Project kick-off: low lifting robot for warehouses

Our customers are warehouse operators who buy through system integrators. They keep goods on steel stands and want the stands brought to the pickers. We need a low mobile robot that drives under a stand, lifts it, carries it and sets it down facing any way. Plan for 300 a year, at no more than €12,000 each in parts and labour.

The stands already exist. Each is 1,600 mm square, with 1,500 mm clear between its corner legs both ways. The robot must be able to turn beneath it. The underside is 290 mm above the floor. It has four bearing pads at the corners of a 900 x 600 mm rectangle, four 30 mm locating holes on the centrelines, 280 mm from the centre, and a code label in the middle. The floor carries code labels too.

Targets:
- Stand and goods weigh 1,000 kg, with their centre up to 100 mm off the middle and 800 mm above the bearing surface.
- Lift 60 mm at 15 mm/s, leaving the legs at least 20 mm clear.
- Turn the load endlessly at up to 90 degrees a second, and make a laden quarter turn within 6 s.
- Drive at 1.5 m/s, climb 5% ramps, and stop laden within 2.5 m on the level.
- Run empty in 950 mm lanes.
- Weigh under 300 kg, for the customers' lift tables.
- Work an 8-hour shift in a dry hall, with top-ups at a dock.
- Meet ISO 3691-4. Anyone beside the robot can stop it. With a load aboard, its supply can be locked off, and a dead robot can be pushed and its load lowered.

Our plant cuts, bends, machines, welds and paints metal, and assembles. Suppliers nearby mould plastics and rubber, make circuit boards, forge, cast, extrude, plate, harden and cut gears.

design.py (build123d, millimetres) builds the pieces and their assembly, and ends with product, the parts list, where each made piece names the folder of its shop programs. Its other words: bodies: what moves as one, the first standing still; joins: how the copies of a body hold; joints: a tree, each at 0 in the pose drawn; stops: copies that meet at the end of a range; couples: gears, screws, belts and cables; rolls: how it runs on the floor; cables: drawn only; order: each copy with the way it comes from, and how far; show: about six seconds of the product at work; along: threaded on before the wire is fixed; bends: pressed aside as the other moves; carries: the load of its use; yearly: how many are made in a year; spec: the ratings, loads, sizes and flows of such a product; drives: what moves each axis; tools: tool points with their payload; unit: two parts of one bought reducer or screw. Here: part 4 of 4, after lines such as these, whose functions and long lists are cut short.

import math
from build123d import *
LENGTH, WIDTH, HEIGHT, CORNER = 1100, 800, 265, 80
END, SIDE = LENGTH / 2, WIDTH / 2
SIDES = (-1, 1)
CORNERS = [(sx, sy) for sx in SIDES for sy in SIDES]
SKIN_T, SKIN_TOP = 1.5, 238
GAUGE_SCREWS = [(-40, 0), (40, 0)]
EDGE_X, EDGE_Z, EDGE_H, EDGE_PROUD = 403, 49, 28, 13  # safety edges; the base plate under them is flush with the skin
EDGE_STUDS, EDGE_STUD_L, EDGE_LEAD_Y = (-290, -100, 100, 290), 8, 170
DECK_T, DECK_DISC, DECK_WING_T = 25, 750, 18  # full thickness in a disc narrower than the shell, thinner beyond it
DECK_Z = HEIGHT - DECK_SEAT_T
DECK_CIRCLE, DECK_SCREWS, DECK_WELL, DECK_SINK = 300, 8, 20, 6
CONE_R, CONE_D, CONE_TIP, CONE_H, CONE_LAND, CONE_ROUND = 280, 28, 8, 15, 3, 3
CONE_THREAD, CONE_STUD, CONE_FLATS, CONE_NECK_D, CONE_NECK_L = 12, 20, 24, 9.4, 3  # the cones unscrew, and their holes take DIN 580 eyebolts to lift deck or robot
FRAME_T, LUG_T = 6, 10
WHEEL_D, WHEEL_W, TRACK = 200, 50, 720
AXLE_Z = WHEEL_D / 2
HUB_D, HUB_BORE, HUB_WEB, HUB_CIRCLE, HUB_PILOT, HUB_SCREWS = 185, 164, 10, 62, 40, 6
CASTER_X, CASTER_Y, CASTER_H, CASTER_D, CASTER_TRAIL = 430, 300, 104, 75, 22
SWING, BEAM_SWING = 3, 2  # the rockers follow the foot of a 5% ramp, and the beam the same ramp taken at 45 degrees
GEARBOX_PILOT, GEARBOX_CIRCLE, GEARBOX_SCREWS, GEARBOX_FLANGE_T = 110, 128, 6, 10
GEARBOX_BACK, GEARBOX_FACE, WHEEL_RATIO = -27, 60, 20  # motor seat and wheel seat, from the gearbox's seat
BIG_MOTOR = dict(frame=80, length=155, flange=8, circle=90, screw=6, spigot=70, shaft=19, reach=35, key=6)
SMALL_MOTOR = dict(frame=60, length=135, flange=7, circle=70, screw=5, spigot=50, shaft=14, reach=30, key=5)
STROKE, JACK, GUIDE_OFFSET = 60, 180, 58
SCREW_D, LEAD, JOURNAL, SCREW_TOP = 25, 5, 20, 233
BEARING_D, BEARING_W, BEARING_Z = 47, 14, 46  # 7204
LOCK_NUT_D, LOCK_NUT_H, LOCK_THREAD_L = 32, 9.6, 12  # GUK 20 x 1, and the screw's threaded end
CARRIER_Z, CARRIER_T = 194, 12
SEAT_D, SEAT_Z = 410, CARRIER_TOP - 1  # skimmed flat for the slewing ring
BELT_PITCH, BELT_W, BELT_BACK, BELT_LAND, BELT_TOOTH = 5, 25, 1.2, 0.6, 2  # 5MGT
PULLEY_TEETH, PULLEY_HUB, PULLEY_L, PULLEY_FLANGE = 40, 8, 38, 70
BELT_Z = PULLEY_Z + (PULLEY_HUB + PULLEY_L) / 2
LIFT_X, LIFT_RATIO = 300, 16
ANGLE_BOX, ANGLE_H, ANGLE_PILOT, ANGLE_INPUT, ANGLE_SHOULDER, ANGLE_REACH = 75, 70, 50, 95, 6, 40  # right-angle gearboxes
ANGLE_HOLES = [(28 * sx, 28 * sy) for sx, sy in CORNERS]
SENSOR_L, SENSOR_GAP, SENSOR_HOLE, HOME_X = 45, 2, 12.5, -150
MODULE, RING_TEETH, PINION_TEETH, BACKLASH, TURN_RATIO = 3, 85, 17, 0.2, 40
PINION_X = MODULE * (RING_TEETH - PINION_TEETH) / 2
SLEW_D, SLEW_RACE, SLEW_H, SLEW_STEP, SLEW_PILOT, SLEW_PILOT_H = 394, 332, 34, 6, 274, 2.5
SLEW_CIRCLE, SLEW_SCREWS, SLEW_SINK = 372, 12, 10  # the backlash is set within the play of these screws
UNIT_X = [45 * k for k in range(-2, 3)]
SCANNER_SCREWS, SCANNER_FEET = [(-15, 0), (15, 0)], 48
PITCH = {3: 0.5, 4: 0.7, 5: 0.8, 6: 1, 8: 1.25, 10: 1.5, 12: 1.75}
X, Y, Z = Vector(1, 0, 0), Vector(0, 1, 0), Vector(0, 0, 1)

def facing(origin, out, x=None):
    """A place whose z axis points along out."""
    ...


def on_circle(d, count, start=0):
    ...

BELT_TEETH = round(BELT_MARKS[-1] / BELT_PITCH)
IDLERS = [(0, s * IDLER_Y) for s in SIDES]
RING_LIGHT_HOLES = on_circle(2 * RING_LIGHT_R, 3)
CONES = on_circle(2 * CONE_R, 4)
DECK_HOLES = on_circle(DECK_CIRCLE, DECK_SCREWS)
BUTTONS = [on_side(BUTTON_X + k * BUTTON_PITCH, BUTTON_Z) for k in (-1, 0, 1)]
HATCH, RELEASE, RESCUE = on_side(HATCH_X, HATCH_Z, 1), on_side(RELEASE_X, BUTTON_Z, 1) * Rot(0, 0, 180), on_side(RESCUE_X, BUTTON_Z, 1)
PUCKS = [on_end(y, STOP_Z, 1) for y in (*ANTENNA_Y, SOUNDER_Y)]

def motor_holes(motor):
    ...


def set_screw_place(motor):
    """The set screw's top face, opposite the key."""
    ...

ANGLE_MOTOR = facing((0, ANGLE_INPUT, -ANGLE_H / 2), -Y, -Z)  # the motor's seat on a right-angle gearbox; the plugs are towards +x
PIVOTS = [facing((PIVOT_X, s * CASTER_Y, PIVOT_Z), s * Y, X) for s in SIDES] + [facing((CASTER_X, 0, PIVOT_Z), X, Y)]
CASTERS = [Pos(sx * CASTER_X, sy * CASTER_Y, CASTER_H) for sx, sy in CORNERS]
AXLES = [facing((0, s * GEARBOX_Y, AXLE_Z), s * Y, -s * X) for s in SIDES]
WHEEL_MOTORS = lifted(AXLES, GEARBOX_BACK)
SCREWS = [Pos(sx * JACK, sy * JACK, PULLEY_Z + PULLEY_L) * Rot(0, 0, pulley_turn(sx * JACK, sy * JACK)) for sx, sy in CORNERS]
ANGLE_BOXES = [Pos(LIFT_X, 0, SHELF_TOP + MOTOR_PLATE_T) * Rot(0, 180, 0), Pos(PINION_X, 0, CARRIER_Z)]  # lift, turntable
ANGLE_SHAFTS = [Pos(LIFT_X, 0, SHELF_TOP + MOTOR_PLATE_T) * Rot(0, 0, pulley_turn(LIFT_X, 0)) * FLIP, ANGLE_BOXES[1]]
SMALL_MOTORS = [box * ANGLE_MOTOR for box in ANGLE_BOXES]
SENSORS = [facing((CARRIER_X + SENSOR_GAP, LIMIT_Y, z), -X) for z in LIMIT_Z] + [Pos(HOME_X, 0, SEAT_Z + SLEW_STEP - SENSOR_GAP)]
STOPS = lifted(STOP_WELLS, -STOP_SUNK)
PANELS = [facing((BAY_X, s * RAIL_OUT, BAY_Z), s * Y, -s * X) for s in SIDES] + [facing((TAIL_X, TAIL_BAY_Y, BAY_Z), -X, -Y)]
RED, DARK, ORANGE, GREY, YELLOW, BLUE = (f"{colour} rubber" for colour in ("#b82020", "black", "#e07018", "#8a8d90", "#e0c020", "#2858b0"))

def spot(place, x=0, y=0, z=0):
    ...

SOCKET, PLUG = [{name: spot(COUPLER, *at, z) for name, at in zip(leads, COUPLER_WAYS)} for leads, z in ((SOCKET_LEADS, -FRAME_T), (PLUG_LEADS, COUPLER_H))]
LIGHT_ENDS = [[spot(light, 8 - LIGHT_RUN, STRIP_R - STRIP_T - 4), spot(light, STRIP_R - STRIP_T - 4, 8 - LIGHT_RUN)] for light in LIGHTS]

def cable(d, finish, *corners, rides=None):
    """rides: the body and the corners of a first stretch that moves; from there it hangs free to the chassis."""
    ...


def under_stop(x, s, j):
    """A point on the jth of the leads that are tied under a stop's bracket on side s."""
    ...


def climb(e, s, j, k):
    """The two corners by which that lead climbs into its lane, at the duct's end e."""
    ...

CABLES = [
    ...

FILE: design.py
    cable(4, GREY, PLUG["lights_right"], (543, 24, 186), (543, 54, 157), (543, 285, 157), (519, 285, 181), (519, 285, 206), LIGHT_ENDS[3][1]),  # rear right light
    cable(4, GREY, LIGHT_ENDS[3][0], (435, 369, 206), (435, 369, 178), under_stop(415, 1, 0), *climb(1, 1, 0, 1), *climb(-1, 1, 0, 1)[::-1], under_stop(-415, 1, 0),
          (-435, 369, 178), (-435, 369, 206), LIGHT_ENDS[1][1]),  # on to the front right light
    cable(4, GREY, PLUG["sounder"], (513, 24, 170), (513, 45, 190), (513, 80, 190), spot(PUCKS[2], z=-20)),  # sounder
    cable(3, DARK, PLUG["antenna_1"], (543, 0, 170), (543, 0, 211), (543, -220, 211), (516, -220, 211), (516, -220, 190), spot(PUCKS[0], z=-20)),  # left antenna
    cable(3, DARK, PLUG["antenna_2"], (501, 12, 170), (516, 12, 154), (516, -45, 154), (516, -80, 190), spot(PUCKS[1], z=-20)),  # right antenna
]


# ================================================================ product
GREEN, BLACK, ZINC = "#2f7a1c paint", "#2c2f31 paint", "zinc steel"
S235, S355, DC01, ALU, SHEET_ALU = "mild steel S235", "structural steel S355", "steel DC01", "aluminium 6061-T6", "aluminium 5052-H32"


def made(name, material, finish, **more):
    return {name: {"folder": name.lower().replace(" ", "_"), "material": material, "finish": finish, **more}}


def unit(name, material, finish, grams, *threads, **more):
    return {"bought": name, "material": material, "finish": finish, "grams": grams, **({"threads": [t for some in threads for t in some]} if threads else {}), **more}


def thread(d, pitch, points, z0, z1, male=False):
    return [{"male": male, "d": d, "pitch": pitch, "from": [x, y, z0], "to": [x, y, z1]} for x, y in points]


def threads_at(place, some):
    return [{**t, "from": list((place * Pos(*t["from"])).position), "to": list((place * Pos(*t["to"])).position)} for t in some]


def of(name, *numbers):
    return [f"{name}-{n}" for n in numbers]


def first(name, count):
    return of(name, *range(1, count + 1))


def batch(name, count, k):
    """The kth set of count copies."""
    return of(name, *range(count * (k - 1) + 1, count * k + 1))


def step(copies, way=None, travel=60, **more):
    return {"put": [copies] if isinstance(copies, str) else copies, **({"from": list(way), "travel": travel} if way else {}), **more}


def group(name, *steps):
    return {"group": name, "steps": list(steps)}


def hinge(name, on, at, axis, **more):
    return {"name": name, "type": "hinge", "on": on, "moves": name, "at": list(at), "axis": list(axis), **more}


def slide(name, on, at, axis, travel, moves=None):
    return {"name": name, "type": "slide", "on": on, "moves": moves or name, "at": list(at), "axis": list(axis), "range": [0, travel]}


def axis_of(place):
    return place.z_axis.direction


AXIS = [(0, 0)]
HANDS = {1: "left", 2: "right"}
FOUR = (1, 2, 3, 4)
SIX = (*FOUR, 5, 6)
BUTTON_RINGS = of("White button ring", 1, 2) + ["Orange button ring-1"]
CASTER = "twin-wheel swivel castor for AGVs, 75 polyurethane, plate 105 x 85, holes 80 x 60, 400 kg"
WHEEL_GEARBOX = "planetary wheel gearbox 20:1, 100 N m, 8 kN radial, sealed, 80 frame input"
WHEEL_MOTOR = "servo motor 48 V 750 W, 2.4 N m, 3000 rpm, 80 frame, with 24 V spring brake of 2.4 N m and encoder"
SERVO = "servo motor 48 V 400 W, 1.27 N m, 3000 rpm, 60 frame, with 24 V spring brake of 1.5 N m and multi-turn encoder"
LIFT_GEARBOX = "right-angle planetary gearbox 16:1, 45 N m, 60 frame input"
TURN_GEARBOX = "right-angle planetary gearbox 40:1, 50 N m, 60 frame input"
BALL_SCREW = "ball screw and nut 25 x 5, thread 121 long, ends machined, with wipers, 16.9 kN"
JACK_BEARING = "angular contact ball bearing 7204 B 2RS, 20 x 47 x 14"
IDLER = "belt idler 50 x 30 with two sealed ball bearings, bore 10"
SLEWING = "four-point slewing bearing 394 x 40, sealed, 85 inner teeth of module 3, with spigot and home mark"
STOP = "emergency stop button 22 mm, flat fluted 40 mm mushroom head, twist release, 2 NC, IP65"
BUTTON = "ring-lit metal push button 22 mm, momentary, flush, 24 V, with plug"
KEY_SWITCH = "keylock selector switch 22 mm, 3 positions, spring return to the middle from both sides, 2 NO"
RESCUE_SOCKET = "round metal panel socket 16 mm, 2 pins, 125 V 7 A"
CONNECTOR = "modular heavy-duty connector, size 16 B, keyed, with locking levers: 2 poles of 40 A, 2 coaxial and 42 signal contacts"
EDGE = "hollow safety edge 28 x 13, 8k2, 2 to switch and 8 of overtravel, on a flat rail with M4 studs, formed to the body"
SENSOR = "inductive sensor M12, factor 1, 24 V PNP, 4 mm on all metals, with two nuts"
ANGLE_THREADS = thread(6, 1, ANGLE_HOLES, 0, -16) + threads_at(ANGLE_MOTOR, thread(5, 0.8, motor_holes(SMALL_MOTOR), 0, 13))
INPUT_THREADS = [threads_at(set_screw_place(motor), thread(5, 0.8, AXIS, 1, -5)) for motor in (BIG_MOTOR, SMALL_MOTOR)]
SHAFT_END = thread(8, 1.25, AXIS, ANGLE_REACH, ANGLE_REACH - 17)
# Machine screws are of class 10.9; those that end in metal, and the safety edges' nuts, go in with medium thread locker.
STANDARD = {
    "ISO4762 M10x80": ["Idler screw"], "ISO4762 M8x35": ["Foot screw", "Slewing ring screw"],
    "ISO4762 M8x30": ["Tension screw"], "ISO4762 M8x25": ["Wheel gearbox screw", "Slider screw"], "ISO4762 M8x20": ["Wheel screw", "Caster screw", "Guide screw", "Motor plate screw"],
    "ISO4762 M6x25": ["Nut screw"], "ISO4762 M6x20": ["Wheel motor screw"], "ISO4762 M6x10": ["Battery screw"], "ISO4762 M5x16": ["Servo screw"],
    "ISO4762 M4x25": ["Ring light screw"], "ISO4762 M4x8": ["Unit screw", "Scanner screw", "Camera screw", "Shell socket screw"], "ISO4762 M3x6": ["Gauge screw"],
    "ISO7380 M8x20": ["Cap screw"], "ISO7380 M6x20": ["Angle gearbox screw"], "ISO7380 M6x12": ["Panel screw"],
    "ISO7380 M5x12": ["Contact block screw", "Tray screw", "Camera bracket screw"], "ISO7380 M5x8": ["Scanner bracket screw", "Cable ring screw", "Splash guard screw"],
    "ISO7380 M4x6": ["Cover screw", "Hatch screw"], "ISO7380 M3x6": ["Board screw"], "ISO7089 M8": ["Motor plate washer"], "ISO7089 M4": ["Ring light washer"],
    "ISO4032 M8": ["Contact nut"], "ISO4032 M4": ["Edge nut"], "ISO4035 M8": ["Contact back nut"], "ISO4026 M5x5": ["Set screw"], "ISO2338 6x16": ["Dowel"], "CLINCH M5": ["Tray nut"], "CLINCH M4": ["Hatch nut"], "STANDOFF M3x8": ["Standoff"],
}


def rocker_steps(k):
    """One side's rocker on the bench."""
    out = axis_of(PIVOTS[k - 1])
    return [step(f"Rocker plate-{k}"), step(f"Pivot boss-{k}", out), step(f"Caster pad-{k}", -Z), *bush_steps(k), *caster_steps(k)]


def bush_steps(k):
    return [step(f"Pivot bush-{2 * k - n}", s * axis_of(PIVOTS[k - 1]), 30) for n, s in ((1, 1), (0, -1))]


def caster_steps(k):
    return [step([f"Caster {part}-{k}" for part in ("plate", "fork", "wheels")], -Z), step(batch("Caster screw", 4, k), -Z, 100)]


def wheel_drive_steps(k):
    out = axis_of(AXLES[k - 1])
    return [
        group(f"drive unit {k}", step([f"Wheel gearbox {part}-{k}" for part in ("housing", "output", "input")]),
              step([f"Wheel motor case-{k}", f"Wheel motor rotor-{k}"], -out), step(batch("Wheel motor screw", 4, k), -out, 170), step(f"Set screw-{k}", -AXLES[k - 1].x_axis.direction)),
        step(f"@drive unit {k}", out, 290), step(batch("Wheel gearbox screw", GEARBOX_SCREWS, k), out, 120),
        group(f"wheel {k}", step(f"Wheel hub-{k}"), step(f"Tyre-{k}", in_place="poured")),
        step(f"@wheel {k}", out, 100), step(batch("Wheel screw", HUB_SCREWS, k), out),
    ]


def foot_steps(k):
    return [
        group(f"foot {k}", step(f"Jack foot-{k}"), *[step([f"Jack bearing outer ring-{n}", f"Jack bearing inner ring-{n}"], Z) for n in (2 * k - 1, 2 * k)], step(f"Bearing circlip-{k}", Z, 20)),
        step(f"@foot {k}", Z, 220), step(batch("Foot screw", 4, k), Z, 200),
    ]


def jack_steps(k):
    return [
        group(f"slider {k}", step(f"Slider-{k}"), step(f"Guide bush-{k}", -Z)),
        group(f"jack {k}", step([f"Ball screw-{k}", f"Ball nut-{k}"]), step(f"@slider {k}", Z, 120), step(batch("Nut screw", 6, k), -Z, 130),
              step(f"Key-{k}", SCREWS[k - 1].x_axis.direction), step(f"Pulley-{k}", -Z, 90)),
        step(f"@jack {k}", Z, 220), step(f"Lock nut-{k}", -Z, 30),
    ]


def angle_drive_steps(k, name, plate, wheel):
    """A right-angle gearmotor on its plate, with its pulley or pinion."""
    up = axis_of(ANGLE_BOXES[k - 1])
    return [
        step([f"{name} gearbox {part}-1" for part in ("housing", "output", "input")]), step([f"Servo case-{k}", f"Servo rotor-{k}"], Y), step(batch("Servo screw", 4, k), Y, 150),
        step(f"Set screw-{2 + k}", up), step(plate, up), step(batch("Angle gearbox screw", 4, k), up), step(f"Key-{4 + k}", ANGLE_SHAFTS[k - 1].x_axis.direction, 8),
        step(wheel, up), step(f"End cap-{4 + k}", up), step(f"Cap screw-{4 + k}", up),
    ]


def sensor_steps(k):
    look, (back, front) = axis_of(SENSORS[k - 1]), (2 * k - (k == 3), 2 * k - (k != 3))
    return [group(f"sensor {k}", step(f"Position sensor-{k}"), step(f"Sensor nut-{back}", -look, 40)), step(f"@sensor {k}", -look, 40), step(f"Sensor nut-{front}", look, 30)]


def shell_welding_steps():
    inside = lambda copy, way: step(copy, path=[list(150 * way), [0, 0, 150]])
    return [
        step("Left skin-1"), step("Right skin-1", Y), *[inside(f"Groove {part}-{k}", -e * X) for k, e in zip((1, 2), SIDES) for part in ("floor", "wall", "roof")],
        inside("Cable duct-1", Y), inside("Cable duct-2", -Y), *[inside(f"Stop bracket-{k}", -axis_of(STOPS[k - 1])) for k in SIX], inside("Gauge pocket-1", Y), step(first("Shell rim", 2), Z, 20),
    ]


def shell_fitting_steps():
    steps = [step(first("Hatch nut", 4), -Y)]
    for k in FOUR:
        way = [[-24.6 * s for s in CORNERS[k - 1]] + [0], [0, 0, 60]]
        steps += [step(f"Light lens-{k}", path=way), step(f"Light strip-{k}", path=way)]
    for k, out in zip(SIX, map(axis_of, STOPS)):
        steps += [step([f"Emergency stop body-{k}", f"Emergency stop head-{k}"], out), step(f"Emergency stop nut-{k}", -out), step(f"Emergency stop contacts-{k}", -out)]
    for k, ring in enumerate(BUTTON_RINGS, 1):
        steps += [step([f"Push button body-{k}", f"Push button cap-{k}", ring], -Y), step(f"Push button nut-{k}", Y)]
    for k, e in zip((1, 2), SIDES):
        steps += [step([f"Safety edge rail-{k}", f"Safety edge-{k}"], e * X, 170), step(batch("Edge nut", 4, k), -e * X)]
    for s, clips in zip(SIDES, ((1, 3), (2, 4))):
        steps += [step(of("Edge clip", *clips), s * Y), step([screw for k in clips for screw in batch("Clip screw", 2, k)], s * Y)]
    return steps + [
        step(["Brake release body-1", "Brake release lock-1"], Y), step("Brake release nut-1", -Y), step("Brake release contacts-1", -Y), step("Rescue socket-1", -Y), step("Rescue socket nut-1", Y),
        step("Battery gauge-1", -Y), step(first("Gauge screw", 2), Y), step("Number plate-1", -X), step(first("Antenna", 2) + ["Sounder-1"], X), step(first("Panel nut", 3), -X),
        step("Contact block-1", -X, 100), step(first("Contact block screw", 2), X), step(first("Charging contact", 2), X),
        step(first("Contact back nut", 2), -X), step(first("Cable lug", 2), -X), step(first("Contact nut", 2), -X),
    ]


def panel_steps(k, plate, units):
    out, screws = axis_of(PANELS[k - 1]), batch("Unit screw", 2 * len(UNIT_X), k)[:2 * len(units)]
    return [group(f"panel {k}", step(plate), step(units, out), step(screws, out, 100)), step(f"@panel {k}", Z, 220), step(batch("Panel screw", 2, k), out, 100)]


product = {
    "name": "Warehouse lifting mobile robot",
    "yearly": 300,
    "pieces": {
        **made("Base plate", S355, GREEN), **made("Rail", S355, GREEN), **made("Bulkhead", S355, GREEN), **made("Tail bulkhead", S355, GREEN),
        **made("Pivot lug", S355, GREEN), **made("Fork floor", S355, GREEN), **made("Shell lug", S355, GREEN), **made("Motor shelf", S355, GREEN), **made("Jack pad", S355, GREEN), **made("Centre pad", S355, GREEN),
        **made("Rocker plate", S355, BLACK), **made("Beam plate", S355, BLACK), **made("Caster pad", S355, BLACK), **made("Pivot boss", S355, BLACK),
        **made("Pivot pin", "alloy steel 42CrMo4", "blackened steel"), **made("Wheel hub", "ductile iron", "blackened steel"), **made("Tyre", "TPU", "#b8401c rubber"),
        **made("Splash guard", DC01, ZINC), **made("Tension lug", S355, ZINC), **made("Service hatch", DC01, GREEN), **made("Rear top cover", SHEET_ALU, BLACK),
        **made("Jack foot", ALU, "aluminium"), **made("Slider", ALU, "aluminium"), **made("Guide shaft", "hardened shaft steel", "ground steel"), **made("Stop tube", S235, ZINC),
        **made("End cap", S355, ZINC), **made("Idler post", "free-cutting steel 11SMnPb30", ZINC), **made("Motor plate", S355, ZINC), **made("Carrier", S355, BLACK),
        **made("Pinion", "alloy steel 42CrMo4", "blackened steel"), **made("Deck plate", ALU, BLACK, threads=thread(CONE_THREAD, PITCH[CONE_THREAD], CONES, 0, -DECK_T)), **made("Gear guard", SHEET_ALU, "#161616 anodised aluminium"), **made("Camera pane", "acrylic", "clear"),
        **made("Locating cone", "free-cutting steel 11SMnPb30", "blackened steel", threads=thread(CONE_THREAD, PITCH[CONE_THREAD], AXIS, -CONE_NECK_L, -CONE_STUD, True)), **made("Opening rim", ALU, "#b08a4a anodised aluminium"),
        **made("Left skin", DC01, GREEN), **made("Right skin", DC01, GREEN), **made("Groove floor", DC01, GREEN), **made("Groove roof", DC01, GREEN), **made("Groove wall", DC01, GREEN),
        **made("Shell rim", S235, GREEN), **made("Stop bracket", DC01, GREEN), **made("Gauge pocket", DC01, GREEN), **made("Cable duct", DC01, GREEN), **made("Edge clip", DC01, GREEN), **made("Top cover", SHEET_ALU, BLACK),
        **made("Light lens", "acrylic", "#ffd27a plastic"), **made("Number plate", "acrylic", "white plastic"),
        **made("Contact block", "acetal (POM)", "black plastic"), **made("Charging contact", "copper", "nickel"),
        **made("Electrics panel", ALU, "aluminium"), **made("Computer panel", ALU, "aluminium"), **made("Board tray", SHEET_ALU, "aluminium"), **made("IO board", "FR4", "green"),
        **made("Scanner bracket", DC01, ZINC), **made("Camera bracket", S235, ZINC),
        **{name: {"bought": size} for size, names in STANDARD.items() for name in names},
        "Deck screw": {"bought": "ISO7380 M10x30", "finish": "black steel"},
        "Shell screw": {"bought": "ISO7380 M8x12", "finish": "black steel"},
        "Clip screw": {"bought": "TAPPING 3.5x9.5", "finish": "black steel"},
        "Buffer": unit("rubber stop buffer 25 x 13, stud M6", "rubber", "black rubber", 13, thread(6, 1, AXIS, 0, -FRAME_T, True)),
        "Pivot bush": unit("flanged composite bush 25 x 28 x 16.5, flange 35", "mild steel strip with sintered bronze and PTFE lining", "tin-plated steel", 19.4),
        "Guide bush": unit("wrapped composite bush 20 x 23 x 25", "mild steel strip with sintered bronze and PTFE lining", "tin-plated steel", 19),
        "Pin shim": unit("shim washer DIN 988 25 x 35 x 1", "steel", "bright steel", 3.7),
        "Pin circlip": unit("shaft circlip DIN 471 25 x 1.2, groove 23.9 x 1.3", "spring steel", "blackened spring steel", 1.8, flexible=True),
        "Bearing circlip": unit("bore circlip DIN 472 47 x 1.75, groove 49.5 x 1.85", "spring steel", "blackened spring steel", 6.5, flexible=True),
        "Key": unit("parallel key DIN6885 A 6 x 6 x 25, steel C45", "steel C45", "bright steel", 6.7),
        "Lock nut": unit("self-locking shaft nut GUK M20 x 1 with nylon insert, 32 x 9.6", "steel", "blackened steel", 26, thread(JOURNAL, 1, AXIS, 0, LOCK_NUT_H)),
        "Caster plate": unit(CASTER, "steel", ZINC, 780),
        "Caster fork": unit(CASTER, "steel", ZINC, 690),
        "Caster wheels": unit(CASTER, "polyurethane on steel", "#b8401c plastic", 760),
        "Wheel gearbox housing": unit(WHEEL_GEARBOX, "steel", "blackened steel", 4600, thread(6, 1, motor_holes(BIG_MOTOR), GEARBOX_BACK, GEARBOX_BACK + 16)),
        "Wheel gearbox output": unit(WHEEL_GEARBOX, "steel", "ground steel", 1650, thread(8, 1.25, on_circle(HUB_CIRCLE, HUB_SCREWS), GEARBOX_FACE, GEARBOX_FACE - 14)),
        "Wheel gearbox input": unit(WHEEL_GEARBOX, "steel", "ground steel", 250, INPUT_THREADS[0]),
        "Wheel motor case": unit(WHEEL_MOTOR, "aluminium", "black paint", 2500),
        "Wheel motor rotor": unit(WHEEL_MOTOR, "steel", "ground steel", 900),
        "Servo case": unit(SERVO, "aluminium", "black paint", 1300),
        "Servo rotor": unit(SERVO, "steel", "ground steel", 420),
        **{f"{name} gearbox housing": unit(kind, "aluminium", "#5a6470 paint", 1700, ANGLE_THREADS) for name, kind in (("Lift", LIFT_GEARBOX), ("Turn", TURN_GEARBOX))},
        **{f"{name} gearbox output": unit(kind, "steel", "ground steel", 760, SHAFT_END) for name, kind in (("Lift", LIFT_GEARBOX), ("Turn", TURN_GEARBOX))},
        **{f"{name} gearbox input": unit(kind, "steel", "ground steel", 250, INPUT_THREADS[1]) for name, kind in (("Lift", LIFT_GEARBOX), ("Turn", TURN_GEARBOX))},
        "Ball screw": unit(BALL_SCREW, "bearing steel", "bright steel", 640, thread(JOURNAL, 1, AXIS, -PULLEY_L - 2 * BEARING_W - LOCK_THREAD_L, 1 - PULLEY_L - 2 * BEARING_W, True)),
        "Ball nut": unit(BALL_SCREW, "bearing steel", "grey steel", 368),
        "Jack bearing outer ring": unit(JACK_BEARING, "bearing steel", "ground steel", 55),
        "Jack bearing inner ring": unit(JACK_BEARING, "bearing steel", "ground steel", 55),
        "Pulley": unit("timing pulley 5MGT, 40 teeth, 25 mm belt, bore 20, keyway", "steel C45", "blackened steel", 620),
        "Belt": unit(f"timing belt 5MGT, round-tooth 5 mm, 25 wide, 700 N working pull, endless, {BELT_TEETH * BELT_PITCH} long, {BELT_TEETH} teeth", "rubber", "black rubber", 165, flexible=True),
        "Idler sleeve": unit(IDLER, "bearing steel", "ground steel", 90),
        "Idler roller": unit(IDLER, "steel", ZINC, 330),
        "Slewing outer ring": unit(SLEWING, "alloy steel 42CrMo4", "grey steel", 8500),
        "Slewing inner ring": unit(SLEWING, "alloy steel 42CrMo4", "grey steel", 9500, thread(10, 1.5, DECK_HOLES, SLEW_H + SLEW_STEP, SLEW_H + SLEW_STEP - 21)),
        "Position sensor": unit(SENSOR, "nickel brass", "nickel", 22, thread(12, 1, AXIS, 0, 6 - SENSOR_L, True)),
        "Sensor nut": unit("lock nut M12 x 1, 17 across flats", "nickel brass", "nickel", 4, thread(12, 1, AXIS, 0, 4)),
        "Ring light": unit("LED ring light 132 x 96, warm white, 24 V 6 W", "aluminium", "#f2d39a plastic", 280, thread(4, 0.7, RING_LIGHT_HOLES, 0, 12)),
        "Light strip": unit("side-emitting amber LED strip, potted, 24 V 2 W", "PVC", "#ffb040 plastic", 14),
        "Safety edge rail": unit(EDGE, "stainless steel 304", "stainless steel", 225, [t for y in EDGE_STUDS for t in threads_at(facing((END, y, 0), -X), thread(4, 0.7, AXIS, 0, EDGE_STUD_L, True))]),
        "Safety edge": unit(EDGE, "rubber EPDM", "black rubber", 190),
        "Emergency stop body": unit(STOP, "pa6", "black plastic", 14, thread(22, 1.5, AXIS, -13, -1.3, True)),
        "Emergency stop head": unit(STOP, "pa6", "#a81c1c plastic", 14),
        "Emergency stop nut": unit(STOP, "pa6", "grey plastic", 4, thread(22, 1.5, AXIS, 0, 6)),
        "Emergency stop contacts": unit(STOP, "pa6", "grey plastic", 28),
        "Brake release body": unit(KEY_SWITCH, "pa6", "black plastic", 12, thread(22, 1.5, AXIS, -13, -1.3, True)),
        "Brake release lock": unit(KEY_SWITCH, "zinc alloy", "chrome", 16),
        "Brake release nut": unit(KEY_SWITCH, "pa6", "grey plastic", 4, thread(22, 1.5, AXIS, 0, 6)),
        "Brake release contacts": unit(KEY_SWITCH, "pa6", "grey plastic", 28),
        "Rescue socket": unit(RESCUE_SOCKET, "zinc alloy, nickel plated", "nickel", 12, thread(16, 1, AXIS, 0, 11.5, True)),
        "Rescue socket nut": unit(RESCUE_SOCKET, "brass, nickel plated", "nickel", 1.4, thread(16, 1, AXIS, 0, 2)),
        "Shell socket": unit(CONNECTOR, "aluminium", "#8a8d90 paint", 210),
        "Shell plug": unit(CONNECTOR, "aluminium", "#8a8d90 paint", 260),
        "Push button body": unit(BUTTON, "stainless steel 304", "stainless steel", 28, thread(22, 1, AXIS, 0, -16, True)),
        "Push button cap": unit(BUTTON, "stainless steel 304", "stainless steel", 3),
        "White button ring": unit(BUTTON, "PC", "white plastic", 0.3),
        "Orange button ring": unit(BUTTON, "PC", "#ff8a1e plastic", 0.3),
        "Push button nut": unit(BUTTON, "nickel brass", "nickel", 5, thread(22, 1, AXIS, 0, 3)),
        "Battery gauge": unit("battery gauge display 104 x 21, 24 V 0.5 W, RS-485", "ABS", "#101412 plastic", 22, thread(3, 0.5, GAUGE_SCREWS, 0, 5.2)),
        "Antenna": unit("low-profile puck antenna 2.4 and 5 GHz, M22 neck", "ABS", "black plastic", 30, thread(22, 1, AXIS, 0, -12, True)),
        "Sounder": unit("panel sounder 22 mm, 24 V 0.5 W, 85 dB", "ABS", "black plastic", 20, thread(22, 1, AXIS, 0, -12, True)),
        "Panel nut": unit("lock nut M22 x 1, 25 across flats", "nickel brass", "nickel", 5, thread(22, 1, AXIS, 0, 3)),
        "Cable lug": unit("crimp ring terminal M8, 6 mm2", "copper", "tin", 6),
        "Notch guard": unit("self-gripping edge trim clip for 6 mm plate, 9 x 7, cut 90 long", "PVC", "black plastic", 5),
        "Cable ring": unit("split cable ring 32 x 40, one screw M5", "pa6", "black plastic", 8),
        "Battery": unit("lithium iron phosphate battery pack 48 V 40 Ah, 120 A peak, with 125 A fuse, 40 A charge fuse, BMS protection, thermistors, precharge, main switch and charge switch", "steel", "#27408b paint", 22000),
        "Main breaker": unit("two-pole DC circuit breaker and isolator 80 V 63 A, lockable, with a 10 A fused tap", "pa6", "light grey plastic", 380),
        "Contactor": unit("DC safety contactor 80 V 150 A, coil 24 V 4 W, with mirror contact", "pa6", "dark grey plastic", 430),
        "Precharge resistor": unit("housed wirewound precharge resistor 22 ohm 100 W", "aluminium", "aluminium", 340),
        "Fuse block": unit("DC fuse and distribution block 80 V 150 A: plus bar with fuses of 40, 40, 20 and 20 A, and minus bar", "pa6", "dark grey plastic", 360),
        "Converter": unit("DC-DC converter 48 V to 24 V, 240 W, three fused outputs", "aluminium", "aluminium", 520),
        "Servo drive": unit("servo drive 48 V, 25 A, 60 A peak, CANopen, safe speed feedback, safe stop 1, safe torque off, brake output and brake release input", "aluminium", "#30343a paint", 450),
        "Dynamic brake": unit("dynamic brake module for 48 V servo motors, 20 A: force-guided relay with coil 24 V 1 W, 3 NC contacts onto 3 x 1 ohm 25 W in star, and 1 NC in the brake release line",
                              "aluminium", "aluminium", 380),
        "Navigation computer": unit("fanless navigation computer 24 V 25 W with inertial sensor, radio, CANopen master, second CAN and RS-485", "aluminium", "#1c1c1e paint", 750),
        "Safety controller": unit("two-channel safety controller 24 V 5 W with speed supervision, delayed outputs, contactor feedback, reset input and Ethernet switch", "pa6", "#e8c020 plastic", 320),
        "Laser scanner": unit("laser scanner 270 degrees, 24 V 4 W, with field outputs and Ethernet", "aluminium", "#101010 plastic", 190, thread(4, 0.7, [(y, x) for x, y in SCANNER_SCREWS], 0, 9)),
        "Camera": unit("code-reading camera with lamps, 24 V 4 W, Ethernet", "aluminium", "black paint", 170),
    },

    "bodies": {
        "chassis": ["Base plate-1"],
        **{f"{hand} rocker": [f"{name}-{k}" for name in ("Rocker plate", "Pivot boss", "Caster pad", "Caster plate", "Wheel gearbox housing", "Wheel motor case")] + batch("Pivot bush", 2, k)
           + batch("Caster screw", 4, k) + batch("Wheel gearbox screw", GEARBOX_SCREWS, k) + batch("Wheel motor screw", 4, k) for k, hand in HANDS.items()},
        **{f"{hand} wheel": [f"Wheel gearbox output-{k}", f"Wheel hub-{k}", f"Tyre-{k}"] + batch("Wheel screw", HUB_SCREWS, k) for k, hand in HANDS.items()},
        **{f"{hand} rotor": [f"Wheel motor rotor-{k}", f"Wheel gearbox input-{k}", f"Set screw-{k}"] for k, hand in HANDS.items()},
        "rear beam": ["Beam plate-1", "Pivot boss-3"] + batch("Pivot bush", 2, 3) + of("Caster pad", 3, 4) + of("Caster plate", 3, 4) + batch("Caster screw", 8, 2),
        **{f"caster {k} swivel": [f"Caster fork-{k}"] for k in FOUR},
        **{f"caster {k} wheel": [f"Caster wheels-{k}"] for k in FOUR},
        "carrier": ["Carrier-1", "Slewing outer ring-1", "Turn gearbox housing-1", "Servo case-2", "Position sensor-3", "Camera pane-1", "Ring light-1"] + first("Slider", 4) + first("Ball nut", 4) + first("Guide bush", 4)
        + first("Nut screw", 24) + first("Slider screw", 16) + first("Slewing ring screw", SLEW_SCREWS) + batch("Angle gearbox screw", 4, 2) + batch("Servo screw", 4, 2) + of("Sensor nut", 5, 6)
        + first("Ring light washer", 3) + first("Ring light screw", 3) + of("Cable ring", 7, 8) + of("Cable ring screw", 7, 8),
        **{f"screw {k}": [f"{name}-{k}" for name in ("Ball screw", "Pulley", "Key", "Lock nut")] + batch("Jack bearing inner ring", 2, k) for k in FOUR},
        **{f"idler {k}": [f"Idler roller-{k}"] for k in (1, 2)},
        "lift pulley": ["Lift gearbox output-1", "Pulley-5", "Key-5", "End cap-5", "Cap screw-5"],
        "lift rotor": ["Servo rotor-1", "Lift gearbox input-1", "Set screw-3"],
        "turntable": ["Slewing inner ring-1", "Deck plate-1", "Gear guard-1", "Opening rim-1"] + first("Deck screw", DECK_SCREWS) + first("Locating cone", 4),
        "pinion": ["Turn gearbox output-1", "Pinion-1", "Key-6", "End cap-6", "Cap screw-6"],
        "turn rotor": ["Servo rotor-2", "Turn gearbox input-1", "Set screw-4"],
        **{f"stop button {k}": [f"Emergency stop head-{k}"] for k in SIX},
        "release key": ["Brake release lock-1"],
        **{f"push button {k}": [f"Push button cap-{k}"] for k in (1, 2, 3)},
    },
    "joins": [
        # Frame, rockers and beam: MIG fillet welds
        *[[copy, "Base plate-1", "weld"] for copy in first("Rail", 2) + first("Bulkhead", 2) + first("Pivot lug", 3) + first("Fork floor", 3) + first("Shell lug", 4) + first("Jack pad", 4) + ["Tail bulkhead-1", "Centre pad-1"]],
        *[[cross, rail, "weld"] for cross in first("Bulkhead", 2) + ["Tail bulkhead-1"] for rail in first("Rail", 2)],
        *[[f"Jack pad-{k}", other, "weld"] for k in FOUR for other in (f"Rail-{2 - k % 2}", f"Bulkhead-{(k + 1) // 2}")],
        *[[f"Fork floor-{k}", other, "weld"] for k, wall in enumerate(first("Rail", 2) + ["Tail bulkhead-1"], 1) for other in (wall, f"Pivot lug-{k}")],
        ["Motor shelf-1", "Tail bulkhead-1", "weld"], ["Tension lug-1", "Motor plate-1", "weld"],
        *[[f"Pivot boss-{k}", plate, "weld"] for k, plate in enumerate(first("Rocker plate", 2) + ["Beam plate-1"], 1)],
        *[[f"Caster pad-{k}", plate, "weld"] for k, plate in enumerate(first("Rocker plate", 2) + 2 * ["Beam plate-1"], 1)],
        # Shell: TIG stitch welds inside, spot welds on the brackets' feet, the two butt seams ground flush
        *[[copy, "Left skin-1", "weld"] for copy in ["Right skin-1", "Gauge pocket-1", "Cable duct-1"] + first("Groove floor", 2) + first("Groove roof", 2) + first("Shell rim", 2) + first("Stop bracket", 3)],
        *[[copy, "Right skin-1", "weld"] for copy in ["Cable duct-2"] + of("Stop bracket", 4, 5, 6) + first("Groove floor", 2) + first("Groove roof", 2) + first("Shell rim", 2)],
        *[[f"Groove wall-{k}", f"Groove {part}-{k}", "weld"] for k in (1, 2) for part in ("floor", "roof")],
        *[[f"Light lens-{k}", "Left skin-1" if k % 2 else "Right skin-1", "glue"] for k in FOUR],
        *[[f"Light strip-{k}", f"Light lens-{k}", "glue"] for k in FOUR],
        ["Number plate-1", "Left skin-1", "glue"], ["Opening rim-1", "Deck plate-1", "glue"], ["Gear guard-1", "Deck plate-1", "glue"],
        *[[f"Notch guard-{k}", f"Rail-{(k + 1) // 2}", "clamp"] for k in FOUR],
        *[[f"Tyre-{k}", f"Wheel hub-{k}", "overmould"] for k in HANDS],
        *[[f"Pivot bush-{n}", f"Pivot boss-{(n + 1) // 2}", "press"] for n in range(1, 7)],
        *[[f"Dowel-{n}", f"Jack pad-{(n + 1) // 2}", "press"] for n in range(1, 9)],
        *[[f"Guide bush-{k}", f"Slider-{k}", "press"] for k in FOUR],
        *[[copy, "Board tray-1", "press"] for copy in first("Standoff", 4) + first("Tray nut", 2)],
        *[[copy, "Right skin-1", "press"] for copy in first("Hatch nut", 4)],
    ],
    "joints": [
        # Rockers and beam are balances that share the weight between their wheels and follow an uneven floor
        *[joint for k, hand in HANDS.items() for joint in (
            hinge(f"{hand} rocker", "chassis", PIVOTS[k - 1].position, Y, range=[-SWING, SWING], holds_by="load"),
            hinge(f"{hand} wheel", f"{hand} rocker", (0, SIDES[k - 1] * TRACK / 2, AXLE_Z), -Y),
            hinge(f"{hand} rotor", f"{hand} rocker", WHEEL_MOTORS[k - 1].position, -Y))],
        hinge("rear beam", "chassis", PIVOTS[2].position, X, range=[-BEAM_SWING, BEAM_SWING], holds_by="load"),
        *[joint for k, on in zip(FOUR, ("left rocker", "right rocker", "rear beam", "rear beam")) for joint in (
            hinge(f"caster {k} swivel", on, CASTERS[k - 1].position, Z),
            hinge(f"caster {k} wheel", f"caster {k} swivel", CASTERS[k - 1].position + (CASTER_TRAIL, 0, CASTER_D / 2 - CASTER_H), -Y))],
        slide("lift", "chassis", (0, 0, CARRIER_Z), Z, STROKE, "carrier"),
        *[hinge(f"screw {k}", "chassis", SCREWS[k - 1].position, Z) for k in FOUR],
        *[hinge(f"idler {k}", "chassis", (*IDLERS[k - 1], BELT_Z), Z) for k in (1, 2)],
        hinge("lift pulley", "chassis", (LIFT_X, 0, BELT_Z), Z),
        hinge("lift rotor", "chassis", SMALL_MOTORS[0].position, Y),
        hinge("turntable", "carrier", (0, 0, DECK_Z), Z),  # it is free at any height, but the controller turns it only when raised
        hinge("pinion", "carrier", (PINION_X, 0, SEAT_Z), Z),
        hinge("turn rotor", "carrier", SMALL_MOTORS[1].position, Y),
        *[slide(f"stop button {k}", "chassis", STOPS[k - 1].position, -axis_of(STOPS[k - 1]), 5) for k in SIX],
        hinge("release key", "chassis", RELEASE.position, Y, range=[-45, 45]),
        *[slide(f"push button {k}", "chassis", BUTTONS[k - 1].position, Y, 3) for k in (1, 2, 3)],
    ],
    "stops": [
        {"joint": "lift", "at": 0, "between": ["Slider-1", "Stop tube-1"]}, {"joint": "lift", "at": STROKE, "between": ["Slider-1", "End cap-1"]},
        *[{"joint": f"{hand} rocker", "at": s * SWING, "between": [f"Rocker plate-{k}", f"Fork floor-{k}"]} for k, hand in HANDS.items() for s in SIDES],
        *[{"joint": "rear beam", "at": s * BEAM_SWING, "between": ["Beam plate-1", "Fork floor-3"]} for s in SIDES],
    ],
    "bends": [[buffer, plate] for k, plate in enumerate(first("Rocker plate", 2) + ["Beam plate-1"], 1) for buffer in batch("Buffer", 2, k)],
    "couples": [
        *[{"follows": f"{hand} rotor", "drive": f"{hand} wheel", "ratio": WHEEL_RATIO, "between": [f"Wheel gearbox input-{k}", f"Wheel gearbox output-{k}"], "unit": True} for k, hand in HANDS.items()],
        *[{"follows": f"screw {k}", "drive": "lift", "ratio": -360 / LEAD, "between": [f"Ball screw-{k}", f"Ball nut-{k}"], "unit": True} for k in (1, 2, 4)],
        {"follows": "screw 3", "drive": "screw 4", "between": ["Pulley-3", "Pulley-4"], "belt": "Belt-1"},
        {"follows": "lift pulley", "drive": "screw 4", "between": ["Pulley-5", "Pulley-4"], "belt": "Belt-1"},
        *[{"follows": f"idler {k}", "drive": f"screw {k}", "between": [f"Idler roller-{k}", f"Pulley-{k}"], "belt": "Belt-1", "crossed": True} for k in (1, 2)],
        {"follows": "lift rotor", "drive": "lift pulley", "ratio": LIFT_RATIO, "between": ["Lift gearbox input-1", "Lift gearbox output-1"], "unit": True},
        {"follows": "pinion", "drive": "turntable", "ratio": RING_TEETH / PINION_TEETH, "between": ["Pinion-1", "Slewing inner ring-1"]},
        {"follows": "turn rotor", "drive": "pinion", "ratio": TURN_RATIO, "between": ["Turn gearbox input-1", "Turn gearbox output-1"], "unit": True},
    ],
    # Wheels: 2.4 N m x 20 x 0.95. Lift: 15 kN ask 13.3 N m at the screws, of the motor's 1.27 N m x 16 x 0.9. Turntable: 1.27 N m x 40 x 5 x 0.8.
    # The peaks of lift and turntable are current limits set in their drives, which spare the stops and the gearbox; at 20 kN the belt pulls 560 N of its 700.
    # The rated load has its centre within 100 of the deck's, any way, and up to 800 above it. The frame stands on its three pivots, and with that load
    # a first wheel would lift at 1.2 m/s2 lengthwise, or at 1.5 sideways (1.0 while the brakes are on).
    # Laden, the robot gathers speed at 0.3 m/s2, corners at 0.3 (0.55 m/s in a curve of 1 m) and stops at 0.6; the safety controller watches both wheels' speeds
    # for this. The mean of the two wheels' torques is then limited to 48 N m, which the brakes give too (0.75 m/s2; a 5% slope asks 31 to hold and 43 to climb).
    # To turn on the spot against the casters' scrub, the wheels may pull against each other with their gearboxes' 100 N m.
    # Stopping in such a curve, the lighter driven wheel keeps 1,100 N and needs a friction of 0.32; with the brakes alone, 0.46.
    "drives": [
        *[{"joint": f"{hand} wheel", "by": [f"Wheel motor case-{k}", f"Wheel motor rotor-{k}"], "rated": 45, "peak": 135, "speed": 860, "brake": True} for k, hand in HANDS.items()],
        {"joint": "lift", "by": ["Servo case-1", "Servo rotor-1"], "rated": 15000, "peak": 20000, "speed": 15, "brake": True},
        {"joint": "turntable", "by": ["Servo case-2", "Servo rotor-2"], "rated": 200, "peak": 250, "speed": 90, "brake": True},
    ],
    "tools": [{"on": "Deck plate-1", "at": [0, 0, HEIGHT], "payload_kg": 1000}],
    "rolls": {"along": [-1, 0, 0], "wheels": [[f"{hand} wheel", f"Tyre-{k}"] for k, hand in HANDS.items()] + [[f"caster {k} wheel", f"Caster wheels-{k}"] for k in FOUR]},
    "carries": [{"on": ["Deck plate-1"], "newtons": 9810}],
    "cables": CABLES,
    "order": [
        # The frame is welded, machined and coated
        step("Base plate-1"), step(first("Bulkhead", 2), Z, 200), step(first("Rail", 2), Z, 220), step(first("Jack pad", 4) + ["Centre pad-1"], Z, 220),
        group("tail", step("Tail bulkhead-1"), step("Motor shelf-1", -X, 120)), step("@tail", Z, 220), step(first("Fork floor", 3), Z, 220), step(first("Pivot lug", 3) + first("Shell lug", 4), Z, 220),
        step(first("Dowel", 8) + first("Buffer", 6), Z, 220),
        # Running gear
        *[group(f"rocker {k}", *rocker_steps(k)) for k in HANDS],
        group("beam", step("Beam plate-1"), step("Pivot boss-3", X), step(of("Caster pad", 3, 4), -Z), *bush_steps(3), *caster_steps(3), *caster_steps(4)),
        *[s for k, arm in enumerate(("@rocker 1", "@rocker 2", "@beam"), 1) for s in (
            step(arm, Z, 250), step(f"Pivot pin-{k}", axis_of(PIVOTS[k - 1]), 80), step(f"Pin shim-{k}", -axis_of(PIVOTS[k - 1]), 90), step(f"Pin circlip-{k}", -axis_of(PIVOTS[k - 1]), 20))],
        *[step(batch(name, 3, k), SIDES[k - 1] * Y, 140) for k in HANDS for name in ("Cable ring", "Cable ring screw")],
        *wheel_drive_steps(1), *wheel_drive_steps(2), step(first("Splash guard", 2), path=[[45, 0, 0], [0, 0, 220]]), step(first("Splash guard screw", 4), Z, 220),
        # Lift
        *[s for k in FOUR for s in foot_steps(k)], *sensor_steps(1), *sensor_steps(2), *[s for k in FOUR for s in jack_steps(k)],
        step(first("Idler post", 2), Z, 200), *[step([f"Idler sleeve-{k}", f"Idler roller-{k}"], Z, 170) for k in (1, 2)], step(first("Idler screw", 2), Z, 220),
        group("motor plate", step("Motor plate-1"), step("Tension lug-1", Z)), group("lift drive", *angle_drive_steps(1, "Lift", "@motor plate", "Pulley-5")), step("@lift drive", Z, 200),
        step("Belt-1", in_place="wound"),  # the endless belt is worked over the sliders and through the rear bulkhead, before guide shafts and carrier shut it in
        step("Tension screw-1", X, 100), step(first("Motor plate washer", 4), Z, 130), step(first("Motor plate screw", 4), Z, 140),
        *[step(f"Stop tube-{k}", -CORNERS[k - 1][0] * X, 60) for k in FOUR], step(first("Guide shaft", 4), Z, 200), step(first("Guide screw", 4), -Z, 40), step(first("End cap", 4), Z), step(first("Cap screw", 4), Z),
        # Sensors, supply and controls
        group("cameras", step("Camera bracket-1"), step("Camera-1", -Z, 90), step(of("Camera screw", 1, 2), -Z, 90), step("Camera-2", Z), step(of("Camera screw", 3, 4), Z, 80)),
        step("@cameras", Z, 210), step(first("Camera bracket screw", 2), Z, 210),
        *[s for k in (1, 2) for s in (group(f"scanner {k}", step(f"Scanner bracket-{k}"), step(f"Laser scanner-{k}", Z), step(batch("Scanner screw", 2, k), -Z)), step(f"@scanner {k}", Z, 220))],
        step(first("Scanner bracket screw", 4), Z, 220), step("Battery-1", Z, 220), step(first("Battery screw", 4), Z, 220),
        step("Dynamic brake-1", Z, 200), step(of("Unit screw", 25, 26), Y, 100),
        *panel_steps(1, "Electrics panel-1", first("Servo drive", 4) + ["Fuse block-1"]),
        *panel_steps(2, "Electrics panel-2", ["Main breaker-1", "Contactor-1", "Contactor-2", "Precharge resistor-1", "Converter-1"]),
        *panel_steps(3, "Computer panel-1", ["Navigation computer-1", "Safety controller-1"]), step(first("Notch guard", 4), Z),
        group("board", step("Board tray-1"), step(first("Tray nut", 2), -X), step(first("Standoff", 4), -Z), step("IO board-1", Z), step(first("Board screw", 4), Z)),
        step("@board", Z, 90), step(first("Tray screw", 2), X), step("Shell socket-1", X), step(first("Shell socket screw", 4), X),
        # Carrier and turntable; the sliders' screws are drawn tight last, after the lift has been run up and down, so that each slider finds its own place
        group("carrier", *angle_drive_steps(2, "Turn", "Carrier-1", "Pinion-1"), step("Camera pane-1", Z), step("Ring light-1", Z), step(first("Ring light washer", 3), -Z, 80),
              step(first("Ring light screw", 3), -Z, 90), *sensor_steps(3), step(of("Cable ring", 7, 8), -Z, 90), step(of("Cable ring screw", 7, 8), -Z, 90)),
        step("@carrier", Z, 140), step(first("Slider screw", 16), Z), step(["Slewing outer ring-1", "Slewing inner ring-1"], Z), step(first("Slewing ring screw", SLEW_SCREWS), Z),
        # Shell, covers and deck; the shell is wired on the bench, and all its leads end in its plug
        group("shell", *shell_welding_steps(), *shell_fitting_steps()),
        step("@shell", Z, 240), step(of("Shell screw", 1, 3), -Y), step(of("Shell screw", 2, 4), Y), step("Shell plug-1", path=[[20, 0, 0], [0, 0, 90]]),
        step("Service hatch-1", Y), step(first("Hatch screw", 4), Y), step(["Top cover-1", "Rear top cover-1"], Z), step(first("Cover screw", 14), Z),
        group("deck", step("Deck plate-1"), step("Gear guard-1", -Z), step("Opening rim-1", Z), step(first("Locating cone", 4), Z)),
        step("@deck", Z), step(first("Deck screw", DECK_SCREWS), Z),
    ],
    "show": [
        {"light": True, "seconds": 0.3}, {"move": {"roll": 500}, "seconds": 1.2}, {"move": {"lift": STROKE}, "seconds": 1.2}, {"move": {"turntable": 90}, "seconds": 1.2},
        {"move": {"roll": 0, "turntable": 180}, "seconds": 1.6}, {"move": {"lift": 0}, "seconds": 1},
    ],
    "spec": {"grams": 250000, "size": [LENGTH + 2 * EDGE_PROUD, WIDTH + 2 * (EDGE_PROUD + SKIN_T), HEIGHT + CONE_H], "volts": 48, "ip": 20, "run_hours": 8},
}
